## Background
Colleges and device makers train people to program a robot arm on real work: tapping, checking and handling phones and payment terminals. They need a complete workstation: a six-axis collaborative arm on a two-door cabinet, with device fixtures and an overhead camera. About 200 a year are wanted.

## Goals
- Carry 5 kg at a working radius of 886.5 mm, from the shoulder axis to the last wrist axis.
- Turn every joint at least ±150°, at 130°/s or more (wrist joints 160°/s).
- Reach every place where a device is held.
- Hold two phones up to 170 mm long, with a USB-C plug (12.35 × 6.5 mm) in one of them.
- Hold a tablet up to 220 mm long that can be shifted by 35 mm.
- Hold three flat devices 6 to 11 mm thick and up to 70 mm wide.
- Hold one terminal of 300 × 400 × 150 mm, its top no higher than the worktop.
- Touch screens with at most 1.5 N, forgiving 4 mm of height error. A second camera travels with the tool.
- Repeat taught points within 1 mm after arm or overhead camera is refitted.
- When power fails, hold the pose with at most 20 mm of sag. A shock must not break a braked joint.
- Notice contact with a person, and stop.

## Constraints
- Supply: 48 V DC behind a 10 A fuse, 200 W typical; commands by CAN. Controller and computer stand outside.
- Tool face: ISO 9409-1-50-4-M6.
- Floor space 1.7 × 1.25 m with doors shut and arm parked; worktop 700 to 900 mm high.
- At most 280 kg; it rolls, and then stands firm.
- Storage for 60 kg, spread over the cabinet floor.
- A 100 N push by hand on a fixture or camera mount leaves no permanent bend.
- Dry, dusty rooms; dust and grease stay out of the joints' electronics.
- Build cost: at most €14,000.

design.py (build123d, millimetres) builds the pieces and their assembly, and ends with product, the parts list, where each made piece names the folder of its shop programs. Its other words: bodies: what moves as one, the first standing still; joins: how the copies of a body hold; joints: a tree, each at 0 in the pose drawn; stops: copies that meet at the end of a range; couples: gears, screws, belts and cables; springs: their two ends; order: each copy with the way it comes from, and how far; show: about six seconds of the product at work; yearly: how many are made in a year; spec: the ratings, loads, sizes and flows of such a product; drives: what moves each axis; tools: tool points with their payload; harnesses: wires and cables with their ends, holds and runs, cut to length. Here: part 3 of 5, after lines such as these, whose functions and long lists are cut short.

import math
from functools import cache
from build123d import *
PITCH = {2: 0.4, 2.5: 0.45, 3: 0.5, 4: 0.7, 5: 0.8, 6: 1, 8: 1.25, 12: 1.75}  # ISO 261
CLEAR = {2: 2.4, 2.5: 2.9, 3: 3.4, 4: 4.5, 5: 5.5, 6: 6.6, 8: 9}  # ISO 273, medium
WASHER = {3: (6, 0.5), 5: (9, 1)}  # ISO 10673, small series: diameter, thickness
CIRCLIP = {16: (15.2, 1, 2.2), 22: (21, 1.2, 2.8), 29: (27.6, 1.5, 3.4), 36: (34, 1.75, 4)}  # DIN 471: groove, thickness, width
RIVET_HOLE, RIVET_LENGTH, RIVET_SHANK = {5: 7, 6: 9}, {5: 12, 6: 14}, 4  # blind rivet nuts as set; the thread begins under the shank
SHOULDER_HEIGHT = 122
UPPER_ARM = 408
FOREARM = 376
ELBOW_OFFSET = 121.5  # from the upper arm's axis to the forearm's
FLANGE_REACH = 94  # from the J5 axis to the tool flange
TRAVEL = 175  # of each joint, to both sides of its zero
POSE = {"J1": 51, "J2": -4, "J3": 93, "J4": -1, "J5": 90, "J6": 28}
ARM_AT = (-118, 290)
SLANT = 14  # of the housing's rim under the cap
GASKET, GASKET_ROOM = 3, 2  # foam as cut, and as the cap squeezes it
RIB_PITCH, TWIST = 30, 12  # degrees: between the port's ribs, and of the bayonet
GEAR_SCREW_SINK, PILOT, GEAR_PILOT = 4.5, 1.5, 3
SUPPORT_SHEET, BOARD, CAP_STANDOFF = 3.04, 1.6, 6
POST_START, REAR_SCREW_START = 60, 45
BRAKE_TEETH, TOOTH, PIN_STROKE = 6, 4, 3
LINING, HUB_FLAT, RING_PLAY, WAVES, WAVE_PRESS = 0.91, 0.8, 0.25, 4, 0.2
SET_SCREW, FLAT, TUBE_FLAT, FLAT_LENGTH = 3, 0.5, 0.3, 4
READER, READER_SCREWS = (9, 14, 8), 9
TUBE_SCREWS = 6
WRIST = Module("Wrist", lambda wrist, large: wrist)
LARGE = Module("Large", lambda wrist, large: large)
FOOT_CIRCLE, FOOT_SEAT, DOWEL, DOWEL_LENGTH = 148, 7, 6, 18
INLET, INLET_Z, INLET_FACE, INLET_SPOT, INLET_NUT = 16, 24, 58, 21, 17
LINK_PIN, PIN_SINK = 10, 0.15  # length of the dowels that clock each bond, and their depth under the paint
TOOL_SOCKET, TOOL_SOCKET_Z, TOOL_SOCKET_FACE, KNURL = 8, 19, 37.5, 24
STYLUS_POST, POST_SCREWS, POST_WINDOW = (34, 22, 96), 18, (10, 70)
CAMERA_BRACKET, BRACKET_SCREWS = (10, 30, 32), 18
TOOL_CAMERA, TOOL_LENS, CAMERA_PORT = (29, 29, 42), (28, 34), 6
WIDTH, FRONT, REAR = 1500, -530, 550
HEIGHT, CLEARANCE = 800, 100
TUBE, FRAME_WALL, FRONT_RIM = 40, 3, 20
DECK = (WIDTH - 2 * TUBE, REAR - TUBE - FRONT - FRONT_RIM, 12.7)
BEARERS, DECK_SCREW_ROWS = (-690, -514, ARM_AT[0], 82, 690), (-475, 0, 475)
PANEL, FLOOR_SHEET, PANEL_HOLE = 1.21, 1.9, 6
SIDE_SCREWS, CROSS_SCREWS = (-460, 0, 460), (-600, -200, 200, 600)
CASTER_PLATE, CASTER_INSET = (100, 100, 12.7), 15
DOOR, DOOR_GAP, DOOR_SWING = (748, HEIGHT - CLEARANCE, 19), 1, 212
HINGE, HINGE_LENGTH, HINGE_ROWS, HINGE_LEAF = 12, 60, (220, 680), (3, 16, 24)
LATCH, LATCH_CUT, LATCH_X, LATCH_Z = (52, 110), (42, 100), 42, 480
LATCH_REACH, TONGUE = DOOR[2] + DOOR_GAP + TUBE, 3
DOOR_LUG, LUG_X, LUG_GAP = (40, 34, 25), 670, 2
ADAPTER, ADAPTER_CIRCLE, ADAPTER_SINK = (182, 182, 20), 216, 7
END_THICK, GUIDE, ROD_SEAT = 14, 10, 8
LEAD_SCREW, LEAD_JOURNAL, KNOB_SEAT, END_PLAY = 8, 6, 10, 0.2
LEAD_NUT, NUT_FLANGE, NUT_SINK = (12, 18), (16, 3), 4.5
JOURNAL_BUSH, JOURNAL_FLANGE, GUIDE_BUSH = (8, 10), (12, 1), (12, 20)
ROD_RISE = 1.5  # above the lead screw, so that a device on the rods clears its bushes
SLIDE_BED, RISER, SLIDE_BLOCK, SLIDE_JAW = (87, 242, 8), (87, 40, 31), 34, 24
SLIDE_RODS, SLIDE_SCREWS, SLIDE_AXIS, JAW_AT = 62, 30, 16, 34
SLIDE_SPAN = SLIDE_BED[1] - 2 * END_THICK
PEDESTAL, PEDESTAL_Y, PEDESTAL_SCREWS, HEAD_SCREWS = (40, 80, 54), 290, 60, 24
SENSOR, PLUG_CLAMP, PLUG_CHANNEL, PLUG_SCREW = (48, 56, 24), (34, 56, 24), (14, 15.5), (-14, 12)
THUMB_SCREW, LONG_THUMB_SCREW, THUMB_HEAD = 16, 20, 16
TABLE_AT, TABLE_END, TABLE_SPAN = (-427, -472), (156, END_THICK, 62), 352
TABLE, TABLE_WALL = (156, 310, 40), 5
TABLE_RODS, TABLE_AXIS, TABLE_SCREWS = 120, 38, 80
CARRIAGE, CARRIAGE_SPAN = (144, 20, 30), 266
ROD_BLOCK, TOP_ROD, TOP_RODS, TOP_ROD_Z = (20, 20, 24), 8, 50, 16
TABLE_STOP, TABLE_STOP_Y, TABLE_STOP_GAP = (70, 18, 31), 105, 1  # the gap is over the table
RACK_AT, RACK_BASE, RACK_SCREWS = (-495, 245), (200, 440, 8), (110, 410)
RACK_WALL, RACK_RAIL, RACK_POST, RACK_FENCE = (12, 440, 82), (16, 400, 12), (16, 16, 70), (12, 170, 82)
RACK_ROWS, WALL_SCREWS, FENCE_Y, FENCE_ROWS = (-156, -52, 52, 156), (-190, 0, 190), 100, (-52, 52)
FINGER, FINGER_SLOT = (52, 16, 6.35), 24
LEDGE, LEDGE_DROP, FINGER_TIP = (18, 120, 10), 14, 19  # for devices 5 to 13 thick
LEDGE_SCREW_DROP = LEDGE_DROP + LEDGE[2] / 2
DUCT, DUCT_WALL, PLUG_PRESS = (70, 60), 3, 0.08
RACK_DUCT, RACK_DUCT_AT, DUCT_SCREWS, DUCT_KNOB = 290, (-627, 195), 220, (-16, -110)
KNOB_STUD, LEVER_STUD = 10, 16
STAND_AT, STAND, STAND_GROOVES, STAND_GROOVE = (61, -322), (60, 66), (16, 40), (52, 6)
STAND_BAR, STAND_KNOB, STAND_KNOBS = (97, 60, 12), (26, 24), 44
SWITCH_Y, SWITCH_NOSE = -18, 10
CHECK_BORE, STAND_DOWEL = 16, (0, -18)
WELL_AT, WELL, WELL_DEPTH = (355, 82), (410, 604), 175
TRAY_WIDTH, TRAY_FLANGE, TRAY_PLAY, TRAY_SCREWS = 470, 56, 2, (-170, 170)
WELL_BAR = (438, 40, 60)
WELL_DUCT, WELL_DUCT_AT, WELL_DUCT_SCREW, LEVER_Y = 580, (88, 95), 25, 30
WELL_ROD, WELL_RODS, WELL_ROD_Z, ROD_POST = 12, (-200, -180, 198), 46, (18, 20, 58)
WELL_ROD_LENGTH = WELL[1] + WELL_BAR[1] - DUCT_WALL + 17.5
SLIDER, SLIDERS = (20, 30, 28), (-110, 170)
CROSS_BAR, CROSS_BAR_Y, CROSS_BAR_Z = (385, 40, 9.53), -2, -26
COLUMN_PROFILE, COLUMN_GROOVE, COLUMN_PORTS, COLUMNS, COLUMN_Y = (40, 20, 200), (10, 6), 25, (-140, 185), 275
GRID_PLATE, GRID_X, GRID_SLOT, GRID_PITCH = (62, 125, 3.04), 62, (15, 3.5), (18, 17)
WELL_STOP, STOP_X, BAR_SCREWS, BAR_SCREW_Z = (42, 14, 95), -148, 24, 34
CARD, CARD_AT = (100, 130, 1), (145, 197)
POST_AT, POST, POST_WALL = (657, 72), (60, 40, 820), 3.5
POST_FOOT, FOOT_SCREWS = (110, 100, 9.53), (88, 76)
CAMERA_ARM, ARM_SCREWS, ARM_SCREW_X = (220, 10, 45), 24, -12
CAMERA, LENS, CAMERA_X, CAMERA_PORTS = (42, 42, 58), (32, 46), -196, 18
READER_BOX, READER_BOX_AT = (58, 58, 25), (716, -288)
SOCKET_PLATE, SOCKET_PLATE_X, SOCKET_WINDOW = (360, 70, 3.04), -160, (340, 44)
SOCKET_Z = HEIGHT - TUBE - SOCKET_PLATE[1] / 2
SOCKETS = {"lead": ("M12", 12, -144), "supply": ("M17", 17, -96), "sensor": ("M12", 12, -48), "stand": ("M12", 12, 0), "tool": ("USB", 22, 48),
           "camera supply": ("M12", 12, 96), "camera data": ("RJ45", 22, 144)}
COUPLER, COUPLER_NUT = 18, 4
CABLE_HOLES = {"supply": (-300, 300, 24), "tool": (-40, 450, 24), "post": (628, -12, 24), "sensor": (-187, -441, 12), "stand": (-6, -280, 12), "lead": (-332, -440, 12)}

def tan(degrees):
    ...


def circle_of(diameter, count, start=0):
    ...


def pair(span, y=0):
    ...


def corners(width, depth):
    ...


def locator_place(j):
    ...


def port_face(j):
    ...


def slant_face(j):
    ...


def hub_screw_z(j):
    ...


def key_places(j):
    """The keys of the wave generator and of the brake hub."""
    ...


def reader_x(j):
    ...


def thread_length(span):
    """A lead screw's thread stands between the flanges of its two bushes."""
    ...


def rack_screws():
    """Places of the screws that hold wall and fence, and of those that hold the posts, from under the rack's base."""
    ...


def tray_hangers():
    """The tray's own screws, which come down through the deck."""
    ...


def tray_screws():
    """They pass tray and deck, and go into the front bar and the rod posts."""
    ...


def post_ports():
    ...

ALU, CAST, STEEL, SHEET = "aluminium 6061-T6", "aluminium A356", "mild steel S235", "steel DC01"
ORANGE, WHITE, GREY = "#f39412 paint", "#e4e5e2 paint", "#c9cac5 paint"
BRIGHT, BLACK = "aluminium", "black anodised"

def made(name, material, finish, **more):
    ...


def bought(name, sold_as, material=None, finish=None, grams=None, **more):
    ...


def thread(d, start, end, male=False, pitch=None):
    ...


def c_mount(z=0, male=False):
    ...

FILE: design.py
def list_module(j, of):
    n, black = j.name, "blackened steel"
    gear = f"strain wave reducer, hollow high-torque unit {j.gear} with crossed roller bearing, {j.ratio} to 1, {j.rated} N m"
    motor = f"frameless torque motor {j.stator} x {j.stack}, bore {j.rotor_bore}, {j.torque} N m, {j.rpm} rpm, 48 V, Hall sensors"
    bearing = of("BEARING 6803", "thin section bearing 30 x 42 x 7, radial, 2.9 kN")
    solenoid = f"tubular brake solenoid {j.solenoid} x {j.solenoid_length}, 12 V 1.5 W, spring-extended pin, stroke {PIN_STROKE}"
    encoder = f"twin magnetic ring encoder {j.encoder}, motor track and absolute output track, 5 V, signals of 3.3 V"
    made(f"{n} housing", CAST, ORANGE)
    made(f"{n} cap", "ABS", "#2b2b2e plastic")
    made(f"{n} cap gasket", "foam", "black foam")
    made(f"{n} output flange", "aluminium 7075-T6", BLACK)
    made(f"{n} front flange", ALU, BRIGHT)
    made(f"{n} rear flange", ALU, BRIGHT)
    made(f"{n} motor shaft", "steel C45", "ground steel")
    made(f"{n} brake hub", "alloy steel 42CrMo4", "steel")
    made(f"{n} friction ring", "phosphor bronze", "bronze")
    made(f"{n} toothed ring", "spring steel", "steel")
    made(f"{n} support plate", ALU, BRIGHT)
    made(f"{n} wire tube", "stainless steel 304", "stainless steel")
    made(f"{n} tube flange", ALU, BRIGHT)
    made(f"{n} tail bush", "phosphor bronze", "bronze")
    made(f"{n} drive board", "FR4", "green")
    made(f"{n} sliding ring", "acetal (POM)", "black plastic")
    made(f"{n} sealing band", "rubber NBR", "black rubber")
    bought(f"{n} circular spline", gear, "cast iron", "grey steel", of(190, 634))
    bought(f"{n} flexspline", gear, "alloy steel", "bright steel", of(15, 46))
    bought(f"{n} wave generator", gear, "bearing steel", "bright steel", of(35, 160))
    bought(f"{n} roller outer ring", gear, "bearing steel", black, of(150, 500))
    bought(f"{n} roller inner ring", gear, "bearing steel", "ground steel", of(120, 360),
           threads=[thread(j.gear_screw, (*p, j.output_z), (*p, j.output_z + 2.5 * j.gear_screw)) for p in circle_of(j.output_circle, j.gear_screws)])
    bought(f"{n} output seal", gear, "rubber NBR", "black rubber", of(2, 4))
    bought(f"{n} stator", motor, "laminated silicon steel, copper", "copper", of(114, 580))
    bought(f"{n} rotor", motor, "steel ring with neodymium magnets", "nickel", of(49, 240))
    bought(f"{n} bearing inner ring", bearing, "bearing steel", "ground steel", of(3, 10))
    bought(f"{n} bearing outer ring", bearing, "bearing steel", "ground steel", of(5, 16))
    bought(f"{n} shaft seal", f"lip seal G {j.journal} x {j.seal} x {j.seal_width}", "rubber NBR", "black rubber", of(1.3, 3))
    bought(f"{n} wave washer", f"wave spring washer for a {j.bearing} mm bearing, {j.washer_newtons} N at {j.washer_room}", "spring steel", "steel", of(0.4, 1.6), flexible=True)
    bought(f"{n} brake spring", f"wave spring washer for a {j.hub} mm shaft, {WAVES} waves, {j.spring_free} high, {j.spring_newtons} N at {j.spring_room}", "spring steel", "steel", flexible=True)
    bought(f"{n} brake circlip", f"shaft circlip DIN 471 {j.hub} x {CIRCLIP[j.hub][1]}", "spring steel", black, flexible=True)
    bought(f"{n} shaft circlip", f"shaft circlip DIN 471 {j.tail} x {CIRCLIP[j.tail][1]}", "spring steel", black, flexible=True)
    bought(f"{n} key", f"round-ended parallel key {j.key} x {j.key} x {j.key_length} to DIN 6885", "steel C45", "steel")
    bought(f"{n} brake solenoid", solenoid, "steel", "zinc steel", of(7, 18), threads=[thread(j.solenoid_nose, (0, 0, 0), (0, 0, -SUPPORT_SHEET), True, 0.75)])
    bought(f"{n} brake pin", solenoid, "hardened steel", "steel", of(1, 2))
    bought(f"{n} motor encoder", encoder, "steel", black, of(4, 8))
    bought(f"{n} output encoder", encoder, "steel", black, of(13, 28), threads=[thread(SET_SCREW, (-j.tube / 2, 0, j.encoder_screw_z), (-j.tube / 2 - 3.5, 0, j.encoder_screw_z))])
    bought(f"{n} encoder reader", encoder, "PBT", "black plastic", 3)
    bought(f"{n} wire bushing", f"wire bushing with a tie neck, for a {j.tube - 2 * j.tube_wall:g} mm bore", "rubber NBR", "black rubber", 1)
    bought(f"{n} board bushing", f"wire grommet with a tie neck, for a {j.board_bore} mm hole in {BOARD} mm", "rubber NBR", "black rubber", 1)
    bought(f"{n} standoff", f"male-female hexagon standoff M3 x {j.standoff} + 8, 5.5 across flats, steel", "steel", "nickel", of(3, 4),
           threads=[thread(3, (0, 0, 0), (0, 0, -8), True), thread(3, (0, 0, j.standoff), (0, 0, j.standoff - 7))])
    bought(f"{n} gear screw", f"ISO4762 M{j.gear_screw}x{j.gear_screw_length}", finish=black)
    bought(f"{n} output screw", f"ISO4762 M{j.gear_screw}x{j.output_screw_length}", finish=black)
    bought(f"{n} rear screw", f"ISO4762 M{j.rear_screw}x{j.rear_screw_length}")
    bought(f"{n} coupling screw", f"hexagon screw M{j.bolt} x {j.bolt_length} with captive washer, ISO 10644, 8.8", "steel", black,
           threads=[thread(j.bolt, (0, 0, -2 * WASHER[j.bolt][1]), (0, 0, -j.bolt_length), True)])
    bought(f"{n} locating screw", f"ISO4762 M{j.locator}x{j.locator_length}", finish=black)


list_module(WRIST, lambda wrist, large: wrist)
list_module(LARGE, lambda wrist, large: large)
bought("Cap standoff", "male-female hexagon standoff M3 x 6 + 6, 5.5 across flats, brass", "brass", "nickel", 1.4,
       threads=[thread(3, (0, 0, 0), (0, 0, -6), True), thread(3, (0, 0, CAP_STANDOFF), (0, 0, 1.5))])
made("Base", CAST, "#3a3b3e paint")
made("Upper arm tube", ALU, ORANGE)
made("Upper arm flange", ALU, BLACK)
made("Elbow", CAST, ORANGE)
made("Forearm tube", ALU, ORANGE)
made("Forearm flange", ALU, BLACK)
made("Tool ring", ALU, BLACK)
made("Tool flange", ALU, BLACK)
made("Tool board", "FR4", "green")
bought("Board spacer", "nylon spacer 5 x 2.7 x 2", "PA6", "white plastic", 0.1)
bought("Tool socket", "M8 panel socket, 8 poles, with leads and knurled dust cap", "brass", "nickel", 9, threads=[thread(TOOL_SOCKET, (0, 0, 0), (0, 0, -8), True, 1)])
bought("Base socket", "M17 panel socket, 4 poles, 14 A, with leads", "brass", "nickel", 25, threads=[thread(INLET, (0, 0, 0), (0, 0, -10), True, 1.5), thread(INLET_NUT, (0, 0, 3), (0, 0, 12), True, 1)])
bought("Base plug", "M17 cable plug, 4 poles, 14 A", "zinc", "black plastic", 45, threads=[thread(INLET_NUT, (0, 0, 0), (0, 0, 8), pitch=1)])
made("Tool plate", ALU, BRIGHT)
made("Stylus post", ALU, BRIGHT, threads=[thread(8, (0, 0, -STYLUS_POST[2]), (0, 0, 12 - STYLUS_POST[2]))])
made("Stylus sleeve", "brass C360", "nickel", threads=[thread(8, (0, 0, 2.5), (0, 0, 10), True)])
made("Stylus", "stainless steel 303", "stainless steel")
made("Stylus spring", "spring steel", "steel")
made("Stylus collar", "acetal (POM)", "white plastic")
bought("Stylus tip", "conductive silicone stylus tip 8 x 14", "silicone", "black rubber", 0.6)
made("Camera bracket", ALU, BRIGHT)
bought("Tool camera", "USB machine vision camera 29 x 29, C-mount, 5 V 2.5 W", "aluminium", "black paint", 60,
       threads=[thread(3, (TOOL_CAMERA[0] / 2, y, z), (TOOL_CAMERA[0] / 2 - 6, y, z)) for y, z in pair(BRACKET_SCREWS, 9 - CAMERA_BRACKET[2])] + [c_mount(-TOOL_CAMERA[2])])
bought("Tool lens", "C-mount lens, 16 mm", "aluminium", "black paint", 45, threads=[c_mount(male=True)])
made("Side rail", STEEL, WHITE)
made("Cross rail", STEEL, WHITE)
made("Front rim", STEEL, WHITE)
made("Leg", STEEL, WHITE)
made("Deck bearer", STEEL, WHITE)
made("Floor bearer", STEEL, WHITE)
made("Socket plate", STEEL, WHITE)
bought("USB coupler", "USB-A feed-through socket, thread M22 x 1", "PA6", "black plastic", 14, threads=[thread(22, (0, 0, 0), (0, 0, -COUPLER), True, 1)])
bought("RJ45 coupler", "RJ45 feed-through socket, thread M22 x 1", "PA6", "black plastic", 14, threads=[thread(22, (0, 0, 0), (0, 0, -COUPLER), True, 1)])
bought("M17 coupler", "M17 feed-through socket, 4 poles, 14 A", "brass", "nickel", 40, threads=[thread(17, (0, 0, 0), (0, 0, -COUPLER), True, 1)])
bought("M12 coupler", "M12 feed-through socket, 4 poles, 4 A", "brass", "nickel", 18, threads=[thread(12, (0, 0, 0), (0, 0, -COUPLER), True, 1)])
bought("Lock nut M22", "socket lock nut M22 x 1", "brass", "nickel", threads=[thread(22, (0, 0, 0), (0, 0, COUPLER_NUT), pitch=1)])
bought("Lock nut M17", "socket lock nut M17 x 1", "brass", "nickel", threads=[thread(17, (0, 0, 0), (0, 0, COUPLER_NUT), pitch=1)])
bought("Lock nut M12", "socket lock nut M12 x 1", "brass", "nickel", threads=[thread(12, (0, 0, 0), (0, 0, COUPLER_NUT), pitch=1)])
made("Caster plate", STEEL, WHITE)
bought("Levelling caster", "levelling caster 60, M12 stem, 250 kg", "aluminium", "#d8d4c4 paint", 750,
       threads=[thread(12, (0, 0, CLEARANCE - CASTER_PLATE[2]), (0, 0, CLEARANCE - CASTER_PLATE[2] + 14), True)])
made("Deck", ALU, "#bdbfbe paint")
made("Side panel", SHEET, GREY)
made("Rear panel", SHEET, GREY)
made("Floor sheet", SHEET, GREY)
made("Left door", SHEET, GREY)
made("Right door", SHEET, GREY)
made("Door lug", SHEET, GREY)
bought("Left hinge pin", "lift-off flag hinge 12 x 60 for welding, left", STEEL, GREY, 36)
bought("Left hinge socket", "lift-off flag hinge 12 x 60 for welding, left", STEEL, GREY, 25)
bought("Right hinge pin", "lift-off flag hinge 12 x 60 for welding, right", STEEL, GREY, 36)
bought("Right hinge socket", "lift-off flag hinge 12 x 60 for welding, right", STEEL, GREY, 25)
bought("Latch cup", "recessed snap-in turn latch 52 x 110", "zinc", "#6b5a2e paint", 110)
bought("Latch cam", "recessed snap-in turn latch 52 x 110", "zinc", "brass", 40, threads=[thread(4, (0, 0, 0.3 - LATCH_REACH - TONGUE), (0, 0, 9 - LATCH_REACH))])
bought("Latch tongue", "recessed snap-in turn latch 52 x 110", "steel", "zinc steel", 13)
made("Adapter plate", ALU, BRIGHT)
bought("Large grommet", "cable bushing for a 24 mm hole", "rubber EPDM", "black rubber", 3)
bought("Small grommet", "cable bushing for a 12 mm hole", "rubber EPDM", "black rubber", 1)
made("Riser", ALU, BRIGHT)
made("Slide bed", ALU, BLACK)
made("Slide block", ALU, BLACK)
made("Notched block", ALU, BLACK)
made("Slide jaw", ALU, BLACK)
made("Slide rod", "hardened shaft steel", "ground steel")
made("Table rod", "hardened shaft steel", "ground steel")
made("Top rod", "hardened shaft steel", "ground steel")
made("Well rod", "hardened shaft steel", "ground steel")
made("Lead screw", "stainless steel 304", "stainless steel", threads=[thread(LEAD_SCREW, (0, 0, 0), (0, 0, -thread_length(SLIDE_SPAN)), True)])
made("Table screw", "stainless steel 304", "stainless steel", threads=[thread(LEAD_SCREW, (0, 0, 0), (0, 0, -thread_length(TABLE_SPAN)), True)])
made("Lead nut", "brass C360", "brass", threads=[thread(LEAD_SCREW, (0, 0, NUT_FLANGE[1]), (0, 0, NUT_FLANGE[1] - LEAD_NUT[1]))])
bought("Journal bush", "flanged plain bush 6 x 8 x 10, flange 12, plastic", "PA6-GF30", "dark grey plastic", 0.4)
bought("Guide bush", "wrapped composite bush 10 x 12 x 20", "steel", "grey steel", 5)
bought("Slide knob", "fluted knob 18 for a 6 mm shaft", "aluminium", "black plastic", 7, threads=[thread(SET_SCREW, (0, 3, 4), (0, 6.5, 4))])
bought("Table knob", "fluted knob 30 for a 6 mm shaft", "aluminium", "black plastic", 28, threads=[thread(SET_SCREW, (0, 3, 4), (0, 6.5, 4))])
made("Pedestal", ALU, BRIGHT)
bought("Sensor", "photoelectric sensor 48 x 56 x 24, 24 V, with lead", "PBT", "#dfe08a plastic", 60)
made("Plug clamp", ALU, BRIGHT)
made("Table end", ALU, BRIGHT)
made("Table", "aluminium 6063-T6", BRIGHT)
made("Carriage", ALU, BRIGHT)
made("Rod block", ALU, BLACK)
made("Table stop", ALU, BLACK)
made("Rack base", ALU, BRIGHT)
made("Rack wall", ALU, BRIGHT)
made("Rack fence", ALU, BRIGHT)
made("Rack rail", ALU, BLACK)
made("Rack post", ALU, BLACK)
made("Rack ledge", ALU, BRIGHT)
made("Clamp finger", ALU, BRIGHT)
made("Rack duct", "aluminium 6063-T6", BRIGHT)
bought("Duct plug", "tube plug for 70 x 60 x 3", "LDPE", "light grey plastic", 16)
made("Stand", ALU, BRIGHT)
made("Stand bar", ALU, BLACK, threads=[thread(5, (x, 0, 0), (x, 0, STAND_BAR[2])) for x, _ in pair(STAND_KNOBS)])
bought("Stop knob", "aluminium knob 26 with M5 stud", "aluminium", "chrome", 28, threads=[thread(5, (0, 0, 0), (0, 0, -KNOB_STUD), True)])
bought("Proximity switch", "inductive proximity switch M8, flush, range 2 mm, 24 V, with lead", "PBT", "black plastic", 12, threads=[thread(8, (0, 0, 0), (0, 0, -SWITCH_NOSE), True, 1)])
made("Well tray", SHEET, "#8f949a paint")
made("Well bar", "aluminium 6063-T6", BRIGHT)
made("Well duct", "aluminium 6063-T6", BRIGHT)
bought("Clamping lever", "clamping lever 45 with M6 stud", "zinc", "black plastic", 35, threads=[thread(6, (0, 0, 0), (0, 0, -LEVER_STUD), True)])
made("Rod post", ALU, BRIGHT)
made("Slider", ALU, BRIGHT)
made("Well column", "aluminium 6063-T6", BRIGHT)
made("Cross bar", ALU, BRIGHT)
made("Grid plate", ALU, "#eeeeee paint")
made("Well stop", ALU, BRIGHT)
bought("Test card", "white reference card 100 x 130", "acrylic", "white plastic", 15, prop=True)
made("Post", "aluminium 6063-T6", BRIGHT)
made("Post foot", ALU, BRIGHT)
made("Camera arm", ALU, BRIGHT)
bought("Overhead camera", "machine vision camera 42 x 42, C-mount, 12 V 3 W", "aluminium", "#e8701a paint", 150,
       threads=[thread(3, (0, CAMERA[1] / 2, z), (0, CAMERA[1] / 2 - 6, z)) for z, _ in pair(ARM_SCREWS)] + [c_mount(-CAMERA[2] / 2)])
bought("Overhead lens", "C-mount lens, 12 mm", "aluminium", "black paint", 70, threads=[c_mount(male=True)])
bought("Test device", "pocket terminal 58 x 58", "ABS", "white plastic", 60, prop=True)
bought("Test device screen", "pocket terminal 58 x 58", "acrylic", "black plastic", 8, prop=True)
bought("Arm strap", "hook and loop cable strap 12 x 330", "PA6", "black plastic", 5, flexible=True)
bought("Forearm tie", "white cable tie 3.6 x 300, closed round the forearm", "PA6", "white plastic", 1.6, flexible=True)
bought("Black tie", "black cable tie 3.6 x 300, closed round the forearm", "PA6", "black plastic", 1.6, flexible=True)
bought("Wrist tie", "white cable tie 3.6 x 300, closed round the wrist", "PA6", "white plastic", 1.6, flexible=True)
bought("Cable clip", "self-adhesive cable clip 26 x 26 for 4.5 mm", "PA6", "black plastic", 2.2)
bought("Lead clip", "self-adhesive cable clip 26 x 26 for 3.5 mm", "PA6", "black plastic", 2)
bought("Trunk clip", "self-adhesive cable clip 26 x 26 for 10 mm", "PA6", "light grey plastic", 2.8)
bought("Rivet nut M5", "knurled blind rivet nut M5 for a 7 mm hole, thin head", "steel", "zinc steel", threads=[thread(5, (0, 0, -RIVET_SHANK), (0, 0, -RIVET_LENGTH[5]))])
bought("Rivet nut M6", "knurled blind rivet nut M6 for a 9 mm hole, thin head", "steel", "zinc steel", threads=[thread(6, (0, 0, -RIVET_SHANK), (0, 0, -RIVET_LENGTH[6]))])
bought("Dowel", f"ISO2338 {DOWEL}x{DOWEL_LENGTH}")
bought("Tool dowel", "ISO2338 6x10")
bought("Link pin", f"ISO2338 {DOWEL}x{LINK_PIN}", finish=ORANGE)
bought("Set screw", "ISO4026 M3x3")
bought("Collar screw", "ISO4026 M3x5")
bought("Thumb screw", "knurled thumb screw M4 x 16, with collar, head 16 x 9.5", "steel", "stainless steel", 9, threads=[thread(4, (0, 0, 0), (0, 0, -THUMB_SCREW), True)])
bought("Black thumb screw", "knurled thumb screw M4 x 16, with collar, head 16 x 9.5", "steel", "blackened steel", 9, threads=[thread(4, (0, 0, 0), (0, 0, -THUMB_SCREW), True)])
bought("Long thumb screw", "knurled thumb screw M4 x 20, with collar, head 16 x 9.5", "steel", "blackened steel", 9.5, threads=[thread(4, (0, 0, 0), (0, 0, -LONG_THUMB_SCREW), True)])
bought("Pressure screw", "nylon thumb screw M4 x 16, with collar, head 16 x 9.5", "PA6", "white plastic", 1.4, threads=[thread(4, (0, 0, 0), (0, 0, -THUMB_SCREW), True)])


def screw(kind, d, length, finish="blackened steel"):
    """The name of a standard screw, which is put on the parts list."""
    name = f"{kind} screw M{d}x{length}"
    bought(name, {"Cap": "ISO4762", "Sunk": "ISO10642", "Button": "ISO7380"}[kind] + f" M{d}x{length}", finish=finish)
    return name


# ---------------------------------------------------------------- Places, bodies and the order of assembly
#
# The metal threads of the arm and its tool, and the set screws of the knobs, go together with medium thread locker.

PLACES, BODIES, JOINS, JOINTS, STOPS, COUPLES, DRIVES, SPRINGS = {}, {"frame": []}, [], [], [], [], [], []
UP, DOWN, FORE, AFT, LEFT, RIGHT = (0, 0, 1), (0, 0, -1), (0, -1, 0), (0, 1, 0), (-1, 0, 0), (1, 0, 0)
OVER, TO_FRONT, TO_REAR, TO_LEFT, TO_RIGHT = Rot(180, 0, 0), Rot(90, 0, 0), Rot(-90, 0, 0), Rot(0, -90, 0), Rot(0, 90, 0)  # where a piece's z then points


def point(frame, *xyz):
    return [round(v, 4) for v in (frame * Pos(*xyz)).position]


def way(frame, direction):
    return [round(v, 7) for v in (frame * Pos(*direction)).position - frame.position]


def on(places, z, turn=Rot()):
    return [Pos(x, y, z) * turn for x, y in places]


class Group:
    """Pieces that are put together in one frame of their own, step by step."""

    def __init__(self, name, frame=Location(), body="frame"):
        self.name, self.frame, self.body, self.steps = name, frame, body, []

    def place(self, piece, at=Location(), body=None):
        PLACES.setdefault(piece, []).append(self.frame * at)
        name = f"{piece}-{len(PLACES[piece])}"
        BODIES.setdefault(body or self.body, []).append(name)
        return name

    def step(self, copies, side=UP, travel=160, **more):
        self.steps.append({"put": list(copies), "from": way(self.frame, side), "travel": travel, **more})
        return copies

    def put(self, piece, at=Location(), side=UP, travel=160, body=None, **joins):
        """One copy, which comes from that side; each further word names a join and the copy or copies that it is made to."""
        name = self.place(piece, at, body)
        self.step([name], side, travel)
        for kind, others in joins.items():
            JOINS.extend([name, other, kind] for other in ([others] if isinstance(others, str) else others))
        return name

    def screws(self, piece, places, body=None, travel=70):
        """Like copies that come along their own z."""
        return self.step([self.place(piece, at, body) for at in places], way(places[0], UP), travel)

    def rivet_nuts(self, tube, places, d=5):
        JOINS.extend([nut, tube, "crimp"] for nut in self.screws(f"Rivet nut M{d}", places))  # upset behind the wall

    def take(self, group, side=UP, travel=160, **more):
        self.steps.append({"group": group.name, "steps": group.steps})
        self.step(["@" + group.name], side, travel, **more)


def joint(name, kind, parent, child, frame, axis=UP, travel=None, **more):
    JOINTS.append({"name": name, "type": kind, "on": parent, "moves": child, "at": point(frame, 0, 0, 0), "axis": way(frame, axis), **({"range": travel} if travel else {}), **more})


def stop(name, at, *copies):
    STOPS.append({"joint": name, "at": at, "between": list(copies)})


STATION = Group("station")
UNDER_DECK = HEIGHT - DECK[2]
MIDDLE = (FRONT + REAR) / 2
HANDS = {-1: "left", 1: "right"}
DECK_HOLES = {}  # by diameter: threads, dowel holes and clearance holes
BANDS = {}  # by the copy that each is stretched round
SOCKETS_AT, COUPLERS = Pos(SOCKET_PLATE_X, REAR - TUBE / 2, SOCKET_Z) * TO_REAR, []


def deck_screws(group, kind, d, length, places, z=None):
    """Screws that go into the deck from a height z above it, or, without one, up through it."""
    spots = [group.frame * at for at in (on(places, -DECK[2], OVER) if z is None else on(places, z, OVER if z < 0 else Rot()))]
    DECK_HOLES.setdefault(d if z and z > 0 else CLEAR[d], []).extend((at.position.X, at.position.Y) for at in spots)
    return STATION.screws(screw(kind, d, length), spots, travel=length + 60)


def deck_dowels(group, places):
    """They keep the taught points and the camera's calibration when a piece is knocked or refitted."""
    for at in on(places, -DOWEL_LENGTH / 2):
        DECK_HOLES.setdefault(DOWEL - 0.02, []).append(tuple(point(group.frame * at, 0, 0, 0)[:2]))
        STATION.put("Dowel", group.frame * at, press="Deck-1")


def build_frame():
    frame = Group("welded frame")
    x, low, high, across = (WIDTH - TUBE) / 2, CLEARANCE + TUBE / 2, HEIGHT - TUBE / 2, Rot(0, 0, 90)
    front, rear, sides = FRONT + TUBE / 2, REAR - TUBE / 2, ((-x, Rot(0, 0, 180)), (x, Rot()))
    sills = [frame.put("Cross rail", Pos(0, front, low) * Rot(0, 0, -90))]
    skids = [frame.put("Side rail", Pos(sx, MIDDLE, low) * turn, weld=sills[0]) for sx, turn in sides]
    sills.append(frame.put("Cross rail", Pos(0, rear, low) * across, weld=skids))
    for bx in CROSS_SCREWS:
        frame.put("Floor bearer", Pos(bx, MIDDLE, low), weld=sills)
    legs = [[frame.put("Leg", Pos(sx, y, (low + high) / 2) * TO_FRONT, weld=skid) for y in (front, rear)] for (sx, _), skid in zip(sides, skids)]
    middle_leg = frame.put("Leg", Pos(0, front, (low + high) / 2) * TO_FRONT, weld=sills[0])
    rims = [frame.put("Side rail", Pos(sx, MIDDLE, high) * turn, weld=two) for (sx, turn), two in zip(sides, legs)]
    ends = [frame.put("Front rim", Pos(0, FRONT + FRONT_RIM / 2, high) * across, weld=[*rims, middle_leg]),
            frame.put("Cross rail", Pos(0, rear, high) * across * OVER, weld=rims)]
    bearers = [frame.put("Deck bearer", Pos(bx, 0, UNDER_DECK - TUBE / 2), weld=ends) for bx in BEARERS]
    for (sx, sy), turn in zip(((-1, -1), (1, -1), (1, 1), (-1, 1)), range(0, 360, 90)):
        at = Pos(sx * (WIDTH - CASTER_PLATE[0] - 10) / 2, MIDDLE + sy * (REAR - FRONT - CASTER_PLATE[1] - 10) / 2, CLEARANCE - CASTER_PLATE[2])
        frame.put("Caster plate", at * Rot(0, 0, turn), DOWN, weld=[skids[sx > 0], sills[sy > 0]])
    for (hand, name), two in zip(HANDS.items(), legs):
        for z in HINGE_ROWS:
            frame.put(f"{name.title()} hinge pin", hinge_place(hand, z), (hand, 0, 0), weld=two[0])
        stop(f"{name} door", DOOR_SWING, f"{name.title()} hinge socket-1", two[0])
    frame.put("Socket plate", SOCKETS_AT, DOWN, weld=ends[1])
    STATION.take(frame)
    for bx, bearer in zip(BEARERS, bearers):
        STATION.rivet_nuts(bearer, on([(bx, y) for y in DECK_SCREW_ROWS], UNDER_DECK), 6)
    for y, sill in zip((front, rear), sills):
        STATION.rivet_nuts(sill, on([(sx, y) for sx in CROSS_SCREWS], CLEARANCE + TUBE))
    for z, rails, back in ((low, skids, sills[1]), (high, rims, ends[1])):
        STATION.rivet_nuts(back, [Pos(sx, REAR, z) * TO_REAR for sx in CROSS_SCREWS])
        for hand, rail, outward in zip(HANDS, rails, (TO_LEFT, TO_RIGHT)):
            STATION.rivet_nuts(rail, [Pos(hand * WIDTH / 2, MIDDLE + y, z) * outward for y in SIDE_SCREWS])
    for kind, size, sx in SOCKETS.values():
        COUPLERS.append(STATION.put(f"{kind} coupler", SOCKETS_AT * Pos(sx, 0, SOCKET_PLATE[2]), AFT))
        STATION.steps.append({"put": [STATION.place(f"Lock nut M{size}", SOCKETS_AT * Pos(sx, 0, 0) * OVER)], "path": [[0, -40, 0], [0, 0, -120], [0, 900, 0]]})
    for at in PLACES["Caster plate"]:
        STATION.put("Levelling caster", at * Pos(CASTER_INSET, CASTER_INSET, CASTER_PLATE[2] - CLEARANCE) * Rot(0, 0, 45), DOWN)
    STATION.put("Floor sheet", Pos(0, MIDDLE, CLEARANCE + TUBE), AFT, 1200)
    STATION.screws(screw("Button", 5, 12), on([(sx, y) for sx in CROSS_SCREWS for y in (front, rear)], CLEARANCE + TUBE + FLOOR_SHEET))
    deck = STATION.put("Deck", Pos(0, 0, UNDER_DECK))
    STATION.screws(screw("Sunk", 6, 25), on([(bx, y) for bx in BEARERS for y in DECK_SCREW_ROWS], HEIGHT))
    for hx, hy, diameter in CABLE_HOLES.values():
        STATION.put("Large grommet" if diameter > 12 else "Small grommet", Pos(hx, hy, HEIGHT), press=deck)


def hinge_place(hand, z):
    return Pos(hand * (WIDTH + HINGE) / 2, FRONT - DOOR_GAP / 2, z)

def hang_door(hand, name):
    door, face = Group(f"{name} door", body=f"{name} door"), FRONT - DOOR_GAP - DOOR[2]
    pan = door.put(f"{name.title()} door", Pos(hand * (WIDTH - DOOR[0]) / 2, face, (HEIGHT + CLEARANCE) / 2))
    for row in HINGE_ROWS:
        door.put(f"{name.title()} hinge socket", hinge_place(hand, row), (hand, 0, 0), weld=pan)
    door.put("Door lug", Pos(hand * LUG_X, face + PANEL, HEIGHT - TUBE - LUG_GAP), AFT, weld=pan)
    latch = Pos(hand * LATCH_X, face, LATCH_Z) * TO_FRONT * Rot(0, 0, 90 + 90 * hand)
    cup, cam = door.step([door.place("Latch cup", latch), door.place("Latch cam", latch, f"{name} latch")], FORE)
    STATION.take(door, path=[[0, 0, 25], [0, -140, 0]], turn={"at": point(hinge_place(hand, 0), 0, 0, 0), "axis": [0, 0, hand], "angle": 45})
    STATION.put("Latch tongue", latch, AFT, 1200, f"{name} latch")
    STATION.screws(screw("Button", 4, 8), [latch * Pos(0, 0, -LATCH_REACH - TONGUE) * OVER], f"{name} latch", 1200)
    JOINS.append([cup, pan, "snap"])
    joint(door.name, "hinge", "frame", door.body, hinge_place(hand, LATCH_Z), (0, 0, hand), [0, DOOR_SWING], after={f"{name} latch": 90}, lifts_off=True)
    joint(f"{name} latch", "hinge", door.body, f"{name} latch", latch, travel=[0, 90], holds_by=[cup, cam])


def close_cabinet():
    rows, z = (CLEARANCE + TUBE / 2, HEIGHT - TUBE / 2), (HEIGHT + CLEARANCE) / 2
    for hand, name in HANDS.items():
        hang_door(hand, name)
        outward = Rot(0, 0, 90 * hand) * TO_FRONT
        STATION.put("Side panel", Pos(hand * WIDTH / 2, MIDDLE, z) * outward, (hand, 0, 0))
        STATION.screws(screw("Button", 5, 12), [Pos(hand * (WIDTH / 2 + PANEL), MIDDLE + y, row) * outward for y in SIDE_SCREWS for row in rows])
    STATION.put("Rear panel", Pos(0, REAR, z) * TO_REAR, AFT)
    STATION.screws(screw("Button", 5, 12), [Pos(x, REAR + PANEL, row) * TO_REAR for x in CROSS_SCREWS for row in rows])


def fit_end_block(group, piece, at, z, side):
    """The flange of its bush takes the lead screw's thrust."""
    end = Group(f"{group.name} {'rear' if side == AFT else 'front'} end", group.frame)
    block = end.put(piece, at)
    bush = at * Pos(0, END_THICK / 2, z) * TO_REAR
    end.put("Journal bush", bush, way(bush, UP), press=block)
    group.take(end, side)
    return block


def fit_runner(group, block, face, span, z, driven=True):
    """Presses the guide bushes and the lead nut into a jaw or carriage whose front lies at y = face."""
    for x, _ in pair(span):
        group.put("Guide bush", Pos(x, face, z + ROD_RISE) * TO_FRONT, FORE, 30, press=block)
    return driven and group.put("Lead nut", Pos(0, face + NUT_SINK, z) * TO_FRONT, FORE, 30, press=block)


def fit_lead_screw(group, name, knob, face, z):
    """Knob and set screw on a lead screw whose front block has its outer face at y = face."""
    at = Pos(0, face - 2 * END_PLAY, z) * TO_FRONT
    group.put(knob, at, FORE, body=f"{name} screw")
    group.screws("Set screw", [at * Pos(0, LEAD_JOURNAL / 2 - FLAT + 3, 4) * TO_REAR], f"{name} screw")
    joint(f"{name} screw", "hinge", "frame", f"{name} screw", group.frame * Pos(0, face, z), AFT)


def build_slide(k, x, y):
    name, length, bed = f"slide {k}", SLIDE_BED[1], RISER[2] + SLIDE_BED[2]
    slide, z = Group(name, Pos(x, y, HEIGHT)), bed + SLIDE_AXIS
    for at in (Pos(0, RISER[1] / 2, 0), Pos(0, length - RISER[1] / 2, 0) * Rot(0, 0, 180)):
        STATION.put("Riser", slide.frame * at)
    STATION.put("Slide bed", slide.frame * Pos(0, length / 2, RISER[2]))
    front = fit_end_block(slide, "Slide block", Pos(0, END_THICK / 2, bed), SLIDE_AXIS, UP)
    for rx, _ in pair(SLIDE_RODS):
        slide.put("Slide rod", Pos(rx, length / 2, z + ROD_RISE), AFT)
    spindle = slide.put("Lead screw", Pos(0, END_THICK + JOURNAL_FLANGE[1], z) * TO_FRONT, AFT, 260, f"{name} screw")
    runner = Group(f"{name} runner", slide.frame, f"{name} jaw")
    jaw = runner.put("Slide jaw", Pos(0, JAW_AT, bed + 1))
    nut = fit_runner(runner, jaw, JAW_AT - SLIDE_JAW / 2, SLIDE_RODS, z)
    slide.take(runner, AFT, 260)
    rear = fit_end_block(slide, "Notched block", Pos(0, length - END_THICK / 2, bed) * Rot(0, 0, 180), SLIDE_AXIS, AFT)
    fit_lead_screw(slide, name, "Slide knob", 0, z)
    STATION.take(slide)
    deck_screws(slide, "Cap", 5, 70, [(sx, length / 2 + sy) for sx, sy in corners(SLIDE_SCREWS, length - END_THICK)], bed + SLIDE_BLOCK - 12)
    travel = [END_THICK + SLIDE_JAW / 2 - JAW_AT, length - END_THICK - SLIDE_JAW / 2 - JAW_AT]
    joint(f"{name} jaw", "slide", "frame", f"{name} jaw", slide.frame * Pos(0, JAW_AT, z), AFT, travel)
    stop(f"{name} jaw", travel[0], jaw, front)
    stop(f"{name} jaw", travel[1], jaw, rear)
    COUPLES.append({"follows": f"{name} jaw", "drive": f"{name} screw", "ratio": -PITCH[LEAD_SCREW] / 360, "between": [nut, spindle]})
    STATION.put("Pedestal", slide.frame * Pos(0, PEDESTAL_Y, 0))
    deck_screws(slide, "Cap", 5, 40, [(0, PEDESTAL_Y + sy) for sy, _ in pair(PEDESTAL_SCREWS)], 30)
    head = slide.frame * Pos(0, PEDESTAL_Y + 18, PEDESTAL[2])
    STATION.put(("Sensor", "Plug clamp")[k - 1], head)
    STATION.screws(screw("Cap", 4, 25), [head * at for at in on(pair(HEAD_SCREWS), SENSOR[2] - 7)])
    return head


def build_table():
    table = Group("table", Pos(TABLE_AT[0], TABLE_AT[1] + END_THICK + TABLE_SPAN / 2, HEIGHT))
    end, top, half = (TABLE_SPAN + END_THICK) / 2, TABLE_END[2], Rot(0, 0, 180)
    low = top - TABLE_WALL - CARRIAGE[2]
    sled = Group("sled", table.frame, "table")
    channel = sled.put("Table", Pos(0, 0, top))
    nuts = []
    for name, (y, _) in zip(("front", "rear"), pair(CARRIAGE_SPAN)):
        runner = Group(f"{name} carriage", table.frame, "table")
        nuts.append(fit_runner(runner, runner.put("Carriage", Pos(0, y, low)), y - CARRIAGE[1] / 2, TABLE_RODS, TABLE_AXIS, name == "front"))
        sled.take(runner, DOWN)
    blocks, rods = [], []
    for x, _ in pair(TOP_RODS):
        blocks.append(sled.put("Rod block", Pos(x, -CARRIAGE_SPAN / 2, top)))
        rods.append(sled.put("Top rod", Pos(x, 0, top + TOP_ROD_Z), AFT, 320))
    bar = sled.put("Table stop", Pos(0, TABLE_STOP_Y, top + TABLE_STOP_GAP), AFT, 320, "table stop")
    for x, _ in pair(TOP_RODS):
        blocks.append(sled.put("Rod block", Pos(x, CARRIAGE_SPAN / 2, top) * half, AFT))
    locks = sled.screws("Black thumb screw", on(pair(TOP_RODS, TABLE_STOP_Y), top + TOP_ROD_Z + TOP_ROD / 2 + THUMB_SCREW), "table stop")
    sled.screws(screw("Cap", 4, 40), on(corners(TOP_RODS, CARRIAGE_SPAN), low, OVER))
    front = fit_end_block(table, "Table end", Pos(0, -end, 0), TABLE_AXIS, UP)
    for x, _ in pair(TABLE_RODS):
        table.put("Table rod", Pos(x, 0, TABLE_AXIS + ROD_RISE), AFT)
    spindle = table.put("Table screw", Pos(0, JOURNAL_FLANGE[1] - TABLE_SPAN / 2, TABLE_AXIS) * TO_FRONT, AFT, 400, "table screw")
    table.take(sled, AFT, 400)
    rear = fit_end_block(table, "Table end", Pos(0, end, 0) * half, TABLE_AXIS, AFT)
    fit_lead_screw(table, "table", "Table knob", -TABLE_SPAN / 2 - END_THICK, TABLE_AXIS)
    STATION.take(table)
    deck_screws(table, "Cap", 5, 20, corners(TABLE_SCREWS, 2 * end))
    travel = (TABLE_SPAN - TABLE[1]) / 2
    joint("table", "slide", "frame", "table", table.frame * Pos(0, 0, TABLE_AXIS), AFT, [-travel, travel])
    stop("table", -travel, channel, front)
    stop("table", travel, channel, rear)
    reach = (CARRIAGE_SPAN - ROD_BLOCK[1] - TABLE_STOP[1]) / 2
    ends = [-reach - TABLE_STOP_Y, reach - TABLE_STOP_Y]
    joint("table stop", "slide", "table", "table stop", table.frame * Pos(0, TABLE_STOP_Y, top + TOP_ROD_Z), AFT, ends, holds_by=[locks[0], rods[0]])
    stop("table stop", ends[0], bar, blocks[0])
    stop("table stop", ends[1], bar, blocks[2])
    COUPLES.append({"follows": "table", "drive": "table screw", "ratio": -PITCH[LEAD_SCREW] / 360, "between": [nuts[0], spindle]})


def fit_ledge(group, face, y, side):
    """On the face of an upright that lies at x = face and looks to that side."""
    z = RACK_BASE[2] + RACK_WALL[2] - LEDGE_SCREW_DROP
    group.put("Rack ledge", Pos(face + side[0] * LEDGE[0] / 2, y, z), side)
    group.screws(screw("Cap", 4, 25), [Pos(face + side[0] * LEDGE[0], y + dy, z) * Rot(0, 90 * side[0], 0) for dy in FENCE_ROWS])


def build_rack():
    rack, wall, fence = (Group(name, Pos(*RACK_AT, HEIGHT)) for name in ("clamp rack", "rack wall", "rack fence"))
    (walls, posts), base = rack_screws(), RACK_BASE[2]
    edge, top, bays = walls[0][0], base + RACK_WALL[2], (sum(RACK_ROWS[:2]) / 2, sum(RACK_ROWS[2:]) / 2)
    rack.put("Rack base")
    rack.put("Rack rail", Pos(0, 0, base))
    rack.screws("Rack post", on(posts, base + RACK_RAIL[2]), travel=100)
    rack.screws(screw("Sunk", 5, 30), on(posts, 0, OVER))
    wall.put("Rack wall", Pos(edge, 0, base))
    fence.put("Rack fence", Pos(-edge, FENCE_Y, base))
    for y in bays:
        fit_ledge(rack, RACK_POST[0] / 2, y, RIGHT)
        fit_ledge(wall, edge - RACK_WALL[0] / 2, y, LEFT)
    fit_ledge(rack, -RACK_POST[0] / 2, bays[1], LEFT)
    fit_ledge(fence, RACK_FENCE[0] / 2 - edge, FENCE_Y, RIGHT)
    rack.take(wall)
    rack.take(fence)
    rack.screws(screw("Sunk", 5, 16), on(walls, 0, OVER))
    STATION.take(rack)
    deck_screws(rack, "Cap", 5, 20, corners(*RACK_SCREWS), base)
    duct, tube = fit_duct("Rack duct", RACK_DUCT_AT, RACK_DUCT, DUCT[0], 90, [(0, y) for y, _ in pair(DUCT_SCREWS)])
    clamps = [(edge, y, -8) for y in RACK_ROWS] + [(0, y, 8) for y in RACK_ROWS] + [(-edge, FENCE_Y + y, 8) for y in FENCE_ROWS]
    fingers = [rack.frame * Pos(x + out, y, top) * Rot(0, 0, 180 * (out < 0)) for x, y, out in clamps]
    STATION.screws("Clamp finger", fingers)
    STATION.screws("Thumb screw", [rack.frame * Pos(x, y, top + FINGER[2]) for x, y, _ in clamps])
    STATION.screws("Pressure screw", [at * Pos(FINGER_TIP, 0, FINGER[2]) for at in fingers])  # they press a device onto the ledges
    knob = duct * Pos(*DUCT_KNOB, DUCT[0])
    STATION.rivet_nuts(tube, [knob])
    STATION.screws("Stop knob", [knob])


def fit_duct(piece, at, length, height, turn, screws):
    duct = Group(piece.lower(), Pos(*at, HEIGHT))
    tube = duct.put(piece, Pos(0, 0, height / 2))
    duct.rivet_nuts(tube, on(screws, 0, OVER))
    for side, facing in ((FORE, TO_FRONT), (AFT, TO_REAR)):
        duct.put("Duct plug", Pos(0, side[1] * length / 2, height / 2) * facing * Rot(0, 0, turn), side, press=tube)
    STATION.take(duct)
    deck_screws(duct, "Cap", 5, 25, screws)
    return duct.frame, tube


def build_stand():
    stand, top = Group("stand", Pos(*STAND_AT, HEIGHT)), STAND[1] + STAND_BAR[2]
    deck_dowels(stand, [STAND_DOWEL])
    pillar = STATION.put("Stand", stand.frame)
    STATION.put("Dowel", stand.frame * Pos(*STAND_DOWEL, STAND[1] - DOWEL_LENGTH / 2), press=pillar)
    STATION.put("Stand bar", stand.frame * Pos(0, 0, STAND[1]))
    deck_screws(stand, "Cap", 6, 80, [(0, 0)], top - 7)
    STATION.screws("Stop knob", [stand.frame * at for at in on(pair(STAND_KNOBS), top)])
    STATION.screws("Proximity switch", [stand.frame * Pos(-STAND_BAR[0] / 2, SWITCH_Y, top - STAND_BAR[2] / 2) * TO_LEFT], travel=30)
    device = Pos(*READER_BOX_AT, HEIGHT) * Rot(0, 0, 45)
    box, _ = STATION.step([STATION.place("Test device", device), STATION.place("Test device screen", device * Pos(0, 0, READER_BOX[2] - 2))])
    JOINS.extend([[box, "Deck-1", "rests"], [box, "Side rail-4", "rests"]])


def fit_sliders(rails, side, x, y, rod, bar):
    """Two carriers, each locked by its thumb screw, and the post at y that ends their rod."""
    names = [f"{side} {end} slider" for end in ("front", "rear")]
    blocks = [rails.put("Slider", Pos(x, sy, WELL_ROD_Z), AFT, 500, name) for name, sy in zip(names, SLIDERS)]
    row = [bar, *blocks, rails.put("Rod post", Pos(x, y, 0), AFT)]
    gaps = [SLIDERS[0] + (WELL[1] - SLIDER[1]) / 2, SLIDERS[1] - SLIDERS[0] - SLIDER[1], y - SLIDERS[1] - (ROD_POST[1] + SLIDER[1]) / 2]
    for k, (name, sy) in enumerate(zip(names, SLIDERS)):
        lock = rails.screws("Black thumb screw", [Pos(x, sy, WELL_ROD_Z + WELL_ROD / 2 + THUMB_SCREW)], name)[0]
        joint(name, "slide", "frame", name, rails.frame * Pos(x, sy, WELL_ROD_Z), AFT, [-gaps[k], gaps[k + 1]], holds_by=[lock, rod])
        stop(name, -gaps[k], blocks[k], row[k])
        stop(name, gaps[k + 1], blocks[k], row[k + 2])


def build_well():
    tray, rails = Group("well tray", Pos(*WELL_AT, HEIGHT)), Group("well frame", Pos(*WELL_AT, HEIGHT))
    y, inside = (WELL[1] + WELL_BAR[1]) / 2, -WELL[1] / 2
    sheet = tray.put("Well tray", Pos(0, 0, -DECK[2]))
    tray.rivet_nuts(sheet, on(tray_hangers(), -DECK[2]))
    columns = tray.screws("Well column", on([(x, COLUMN_Y) for x in COLUMNS], -WELL_DEPTH), travel=200)
    tray.screws(screw("Button", 5, 10), on([(x + dx, COLUMN_Y) for x in COLUMNS for dx, _ in pair(COLUMN_PORTS)], -WELL_DEPTH - FLOOR_SHEET, OVER))
    rest = tray.put("Cross bar", Pos(0, COLUMN_Y, CROSS_BAR_Z), body="cross bar")
    groove, z = COLUMN_Y - COLUMN_PROFILE[1] / 2 + COLUMN_GROOVE[1], CROSS_BAR_Z + CROSS_BAR[2] / 2
    locks = tray.screws("Long thumb screw", [Pos(x, groove - LONG_THUMB_SCREW, z) * TO_FRONT for x in COLUMNS], "cross bar")
    STATION.take(tray, path=[[0, 0, -120], [0, 900, 0]])
    hangers = [tray.frame * at for at in on(tray_hangers(), 0)]
    DECK_HOLES[PANEL_HOLE + 0.5] = [(at.position.X, at.position.Y) for at in hangers]
    STATION.screws(screw("Button", 5, 25), hangers)
    bar = rails.put("Well bar", Pos(0, -y, WELL_BAR[2] / 2) * Rot(0, 0, 90))
    rails.rivet_nuts(bar, on([(x, -y) for x in TRAY_SCREWS], 0, OVER))
    rails.rivet_nuts(bar, [Pos(x + dx, inside, BAR_SCREW_Z) * TO_REAR for x in (GRID_X, STOP_X) for dx, _ in pair(BAR_SCREWS)])
    rails.put("Grid plate", Pos(GRID_X, inside + GRID_PLATE[2], BAR_SCREW_Z) * TO_FRONT, AFT)
    rails.screws(screw("Button", 5, 16), [Pos(GRID_X + x, inside + GRID_PLATE[2], BAR_SCREW_Z) * TO_REAR for x, _ in pair(BAR_SCREWS)])
    rails.put("Well stop", Pos(STOP_X, inside + WELL_STOP[1] / 2, BAR_SCREW_Z), AFT)
    rails.screws(screw("Cap", 5, 20), [Pos(STOP_X + x, inside + WELL_STOP[1] - 5, BAR_SCREW_Z) * TO_REAR for x, _ in pair(BAR_SCREWS)])
    rods = [rails.put("Well rod", Pos(x, inside - WELL_BAR[1] + DUCT_WALL + WELL_ROD_LENGTH / 2, WELL_ROD_Z), AFT) for x in WELL_RODS]
    for name, x, rod in zip(HANDS.values(), WELL_RODS[1:], rods[1:]):
        fit_sliders(rails, name, x, y, rod, bar)
    rails.put("Rod post", Pos(WELL_RODS[0], y, 0), AFT)
    STATION.take(rails)
    deck_screws(rails, "Cap", 5, 25, tray_screws(), -DECK[2] - FLOOR_SHEET)
    card = STATION.place("Test card", tray.frame * Pos(*CARD_AT, -WELL_DEPTH))
    STATION.steps.append({"put": [card], "path": [[-CARD_AT[0], -CARD_AT[1], 0], [0, 0, 2 * WELL_DEPTH]]})
    JOINS.append([card, sheet, "rests"])
    travel = [CARD[2] + THUMB_HEAD / 2 - WELL_DEPTH - z, -DECK[2] - CROSS_BAR[2] - CROSS_BAR_Z]
    joint("cross bar", "slide", "frame", "cross bar", tray.frame * Pos(0, COLUMN_Y, z), UP, travel, holds_by=[locks[0], columns[0]])
    stop("cross bar", travel[0], locks[1], card)
    stop("cross bar", travel[1], rest, "Deck-1")
    duct, tube = fit_duct("Well duct", WELL_DUCT_AT, WELL_DUCT, DUCT[1], 0, [(WELL_DUCT_SCREW, sy) for sy in (-DUCT_SCREWS, DUCT_SCREWS)])
    lever = duct * Pos(-DUCT[0] / 2, LEVER_Y, DUCT[1] / 2) * TO_LEFT * Rot(0, 0, -90)
    STATION.rivet_nuts(tube, [lever], 6)
    STATION.screws("Clamping lever", [lever])


def build_post():
    post, foot = Group("camera post", Pos(*POST_AT, HEIGHT)), POST_FOOT[2]
    y, z = -POST[1] / 2, foot + POST[2] - CAMERA_ARM[2] / 2
    column = post.put("Post", Pos(0, 0, foot))
    post.rivet_nuts(column, [Pos(ARM_SCREW_X, y, z + dz) * TO_FRONT for dz, _ in pair(ARM_SCREWS)])
    post.put("Post foot", side=DOWN)
    post.screws(screw("Sunk", 6, 25), on(post_ports(), 0, OVER))
    post.put("Camera arm", Pos(0, y - CAMERA_ARM[1] / 2, z), FORE)
    post.screws(screw("Cap", 5, 20), [Pos(ARM_SCREW_X, y - CAMERA_ARM[1], z + dz) * TO_FRONT for dz, _ in pair(ARM_SCREWS)])
    camera = Pos(CAMERA_X, y - CAMERA_ARM[1] - CAMERA[1] / 2, z)
    post.put("Overhead camera", camera, FORE)
    post.put("Overhead lens", camera * Pos(0, 0, -CAMERA[2] / 2), DOWN)
    post.screws(screw("Cap", 3, 14), [Pos(CAMERA_X, y, z + dz) * TO_REAR for dz, _ in pair(ARM_SCREWS)])
    deck_dowels(post, pair(FOOT_SCREWS[0]))
    STATION.take(post)
    deck_screws(post, "Cap", 6, 20, corners(*FOOT_SCREWS), foot)


def fit_bearing(group, j, z, rotor, shaft):
    rings = [group.place(f"{j.name} bearing inner ring", Pos(0, 0, z), rotor), group.place(f"{j.name} bearing outer ring", Pos(0, 0, z))]
    JOINS.append([rings[0], shaft, "press"])
    return rings


def start_screws(group, j, seat, body=None):
    """The hexagon screws of a bayonet stand in its seat, half a turn loose, before the other half comes."""
    group.screws(f"{j.name} coupling screw", [seat * Rot(0, 0, angle) * Pos(j.bolt_circle / 2, 0, j.bolt_head_z) * Rot(0, 0, 30) for angle in j.bolts], body)


def slip_on_ring(group, j, face):
    """It lies loose, and is pushed back onto the band's empty seat until the coupling is tight."""
    group.put(f"{j.name} sliding ring", face, way(face, DOWN))


def fit_key(group, j, k, rotor, along):
    group.steps.append({"put": [group.place(f"{j.name} key", key_places(j)[k], rotor)], "path": [way(group.frame, (j.key, 0, 0)), way(group.frame, (0, 0, along))]})


def build_module(name, j, frame, output_frame, case, output):
    """A joint module on the bench: case is the body that carries its housing, output the one that carries its flange."""
    n, rotor, out = j.name, f"{name} rotor", frame.inverse() * output_frame
    module, drive, spindle, brake, tube, support = (Group(f"{name} {part}", frame, case) for part in ("module", "drive", "spindle", "brake", "wire tube", "support"))
    housing = module.put(f"{n} housing")
    stator = module.put(f"{n} stator", side=DOWN, glue=housing)
    # Motor shaft, on the front flange
    shaft = spindle.put(f"{n} motor shaft", body=rotor)
    magnets = spindle.put(f"{n} rotor", body=rotor, glue=shaft)
    spindle.put(f"{n} tail bush", body=rotor, glue=shaft)  # retaining compound: a press fit would swell the thin shaft under the brake hub
    spindle.step(fit_bearing(spindle, j, j.front_bearing_z, rotor, shaft), DOWN)
    spindle.step(fit_bearing(spindle, j, j.rear_bearing_z, rotor, shaft))
    front = drive.put(f"{n} front flange")
    drive.put(f"{n} shaft seal", Pos(0, 0, j.seal_z), press=front)
    drive.take(spindle)
    fit_key(drive, j, 0, rotor, -40)
    generator = drive.put(f"{n} wave generator", side=DOWN, body=rotor)
    drive.put(f"{n} shaft circlip", Pos(0, 0, j.generator_z), DOWN, body=rotor, snap=shaft)
    module.take(drive, DOWN)
    # Gear unit, output flange and wire tube
    outer, flexspline = module.place(f"{n} roller outer ring"), module.place(f"{n} flexspline", out, output)
    module.step([outer, flexspline, module.place(f"{n} circular spline"), module.place(f"{n} roller inner ring", out, output),
                 module.place(f"{n} output seal", Pos(0, 0, j.gear_z + 3) * OVER)], DOWN)
    module.screws(f"{n} gear screw", on(circle_of(j.gear_circle, j.gear_screws), j.gear_z + GEAR_SCREW_SINK, OVER))
    module.put(f"{n} output flange", out, DOWN, body=output)
    module.screws(f"{n} output screw", [out * at for at in on(circle_of(j.output_circle, j.gear_screws), j.face + j.gear_screw + 0.5, OVER)], output)
    disc = tube.put(f"{n} tube flange", out, body=output)
    pipe = tube.put(f"{n} wire tube", out, body=output, glue=disc)
    module.bushing = tube.put(f"{n} wire bushing", out, DOWN, body=output, press=pipe)
    module.take(tube, DOWN)
    module.screws(screw("Cap", 2, 6, "zinc steel"), [out * at for at in on(circle_of(j.tube_circle, TUBE_SCREWS), j.tube_z, OVER)], output)
    # Rear flange and brake
    module.put(f"{n} wave washer", Pos(0, 0, j.rear_bearing_z + j.bearing_width))
    module.rear = module.put(f"{n} rear flange")
    # The wave spring squeezes the toothed ring between two bronze rings. At a friction of 0.15 to 0.2 it slips at 0.9 to 1.2 N m (wrist 0.2 to 0.26),
    # which gear friction makes 141 to 188 N m at the joint (26 to 35): more than the load, and under the large gear's peak (about the wrist's). The pin then bears 41 N (14)
    hub = brake.put(f"{n} brake hub", body=rotor)
    brake.put(f"{n} friction ring", Pos(0, 0, j.flange_z - LINING), DOWN, body=rotor)
    star = brake.put(f"{n} toothed ring", Pos(0, 0, j.star_z), DOWN, body=f"{name} brake ring")
    lining = brake.put(f"{n} friction ring", Pos(0, 0, j.star_z - LINING), DOWN, body=rotor)
    brake.put(f"{n} brake spring", side=DOWN, body=rotor)
    brake.put(f"{n} brake circlip", Pos(0, 0, j.spring_z), DOWN, body=rotor, snap=hub)
    brake.put(f"{n} motor encoder", body=rotor, glue=hub)
    fit_key(module, j, 1, rotor, 60)
    module.take(brake)
    module.screws("Set screw", [Pos(FLAT - j.tail / 2 - 3, 0, hub_screw_z(j)) * TO_LEFT], rotor)
    module.plate = support.put(f"{n} support plate", Pos(0, 0, j.plate_z))
    pin = Pos(j.pin_radius, 0, j.plate_top)
    solenoid = support.step([support.place(f"{n} brake solenoid", pin), support.place(f"{n} brake pin", pin, f"{name} brake pin")])
    module.take(support)
    module.screws(f"{n} rear screw", on(circle_of(j.post_circle, 4, REAR_SCREW_START), j.plate_top))
    # Encoders and board
    module.put(f"{n} output encoder", body=output)
    module.screws("Set screw", [Pos(TUBE_FLAT - j.tube / 2 - 3, 0, j.encoder_screw_z) * TO_LEFT], output)
    reader = module.put(f"{n} encoder reader", Pos(reader_x(j), 0, j.plate_top))  # set against a 0.5 mm shim on the rings
    module.screws(screw("Cap", 2, 12), on([(reader_x(j), y) for y, _ in pair(READER_SCREWS)], j.plate_top + READER[2]))
    posts = circle_of(j.post_circle, 3, POST_START)
    module.screws(f"{n} standoff", on(posts, j.plate_top))
    board = module.put(f"{n} drive board", Pos(0, 0, j.board_z))
    module.screws("Cap standoff", on(posts, j.board_z + BOARD))
    module.grommet = module.put(f"{n} board bushing", Pos(0, 0, j.board_z), press=board)
    slip_on_ring(module, j, Pos(0, 0, j.face))
    start_screws(module, j, port_face(j).location)
    # The motor turns the other way than the flange does, as seen from the housing
    flange_first = name in ("J1", "J2")
    parent, child = (output, case) if flange_first else (case, output)
    joint(name, "hinge", parent, child, frame, travel=[-TRAVEL - POSE[name], TRAVEL - POSE[name]])
    joint(rotor, "hinge", case, rotor, frame)
    joint(f"{name} brake ring", "hinge", rotor, f"{name} brake ring", frame, holds_by=[lining, star])
    joint(f"{name} brake pin", "slide", case, f"{name} brake pin", frame * pin, travel=[-PIN_STROKE, 0], holds_by=solenoid)  # held up by the coil's current, against its spring
    COUPLES.append({"follows": rotor, "drive": name, "ratio": j.ratio if flange_first else -j.ratio, "between": [generator, flexspline], "unit": True})
    DRIVES.append({"joint": name, "by": [stator, magnets], "rated": j.rated, "peak": j.peak, "speed": j.speed, "brake": True})
    module.size, module.board, module.stator, module.reader, module.solenoid, module.gear = j, board, stator, reader, solenoid[0], outer
    return module


def close_module(unit):
    """The gasket is stuck into the cap; the standoffs stop the cap when it has squeezed the foam by a third."""
    j, lid = unit.size, Group(f"{unit.name} cap", unit.frame, unit.body)
    cap = lid.put(f"{j.name} cap")
    lid.put(f"{j.name} cap gasket", slant_face(j).location * Pos(GASKET_ROOM * tan(SLANT) / 2, 0, GASKET_ROOM - GASKET), DOWN, glue=cap)
    STATION.take(lid, way(unit.frame, UP), 60)
    STATION.screws(screw("Cap", 3, 5), [unit.frame * at for at in on(circle_of(j.post_circle, 3, POST_START), j.cap_boss_z + 2)], unit.body, 30)


def couple(group, j, seat, seat_body, under_band, brings_seat=False):
    """The wires are fed on, the heads enter the keyholes, and the group is twisted home. The screws are then tightened crosswise with an open spanner
    through the bare gap, 5.5 mm wide (wrist 4.5): M5 to 5.5 N m, M3 to 1.2. Only then is the ring slid over the gap, and the band stretched in behind it."""
    sense = -1 if brings_seat else 1
    STATION.take(group, way(seat, (0, 0, sense)), 30, turn={"at": point(seat, 0, 0, 0), "axis": way(seat, UP), "angle": -sense * TWIST})
    locator = STATION.screws(f"{j.name} locating screw", [seat * locator_place(j)], seat_body, 40)[0]
    BANDS[under_band] = STATION.place(f"{j.name} sealing band", seat, next(body for body, copies in BODIES.items() if under_band in copies))
    STATION.steps.append({"put": [BANDS[under_band]], "in_place": "opened"})
    JOINS.append([BANDS[under_band], under_band, "press"])  # held by its own tension
    return locator


def port_of(j, frame):
    return frame * port_face(j).location


def next_wrist(output_frame):
    return output_frame * Pos(0, 0, WRIST.face) * port_face(WRIST).location.inverse()


# Frames of the housings and of the output flanges, from the base outward; the base's socket looks to the left
BASE = Pos(*ARM_AT, HEIGHT + ADAPTER[2]) * Rot(0, 0, 180)
OUT_1 = BASE * Pos(0, 0, SHOULDER_HEIGHT)
CASE_1 = OUT_1 * Rot(0, 0, 180 + POSE["J1"])
OUT_2 = port_of(LARGE, CASE_1) * Pos(0, 0, -LARGE.face)
CASE_2 = OUT_2 * Rot(0, 0, POSE["J2"])
CASE_3 = CASE_2 * Pos(UPPER_ARM, 0, 0) * Rot(0, 0, 180)
OUT_3 = CASE_3 * Rot(0, 0, 180 + POSE["J3"])
ELBOW = OUT_3 * Pos(0, 0, -ELBOW_OFFSET)
CASE_4 = ELBOW * Pos(FOREARM, 0, 0) * Rot(0, 180, 0)
OUT_4 = CASE_4 * Rot(0, 0, POSE["J4"])
CASE_5 = next_wrist(OUT_4)
OUT_5 = CASE_5 * Rot(0, 0, POSE["J5"])
CASE_6 = next_wrist(OUT_5)
OUT_6 = CASE_6 * Rot(0, 0, 90 + POSE["J6"])
TOOL = OUT_6 * Pos(0, 0, -FLANGE_REACH) * Rot(0, 0, 90)
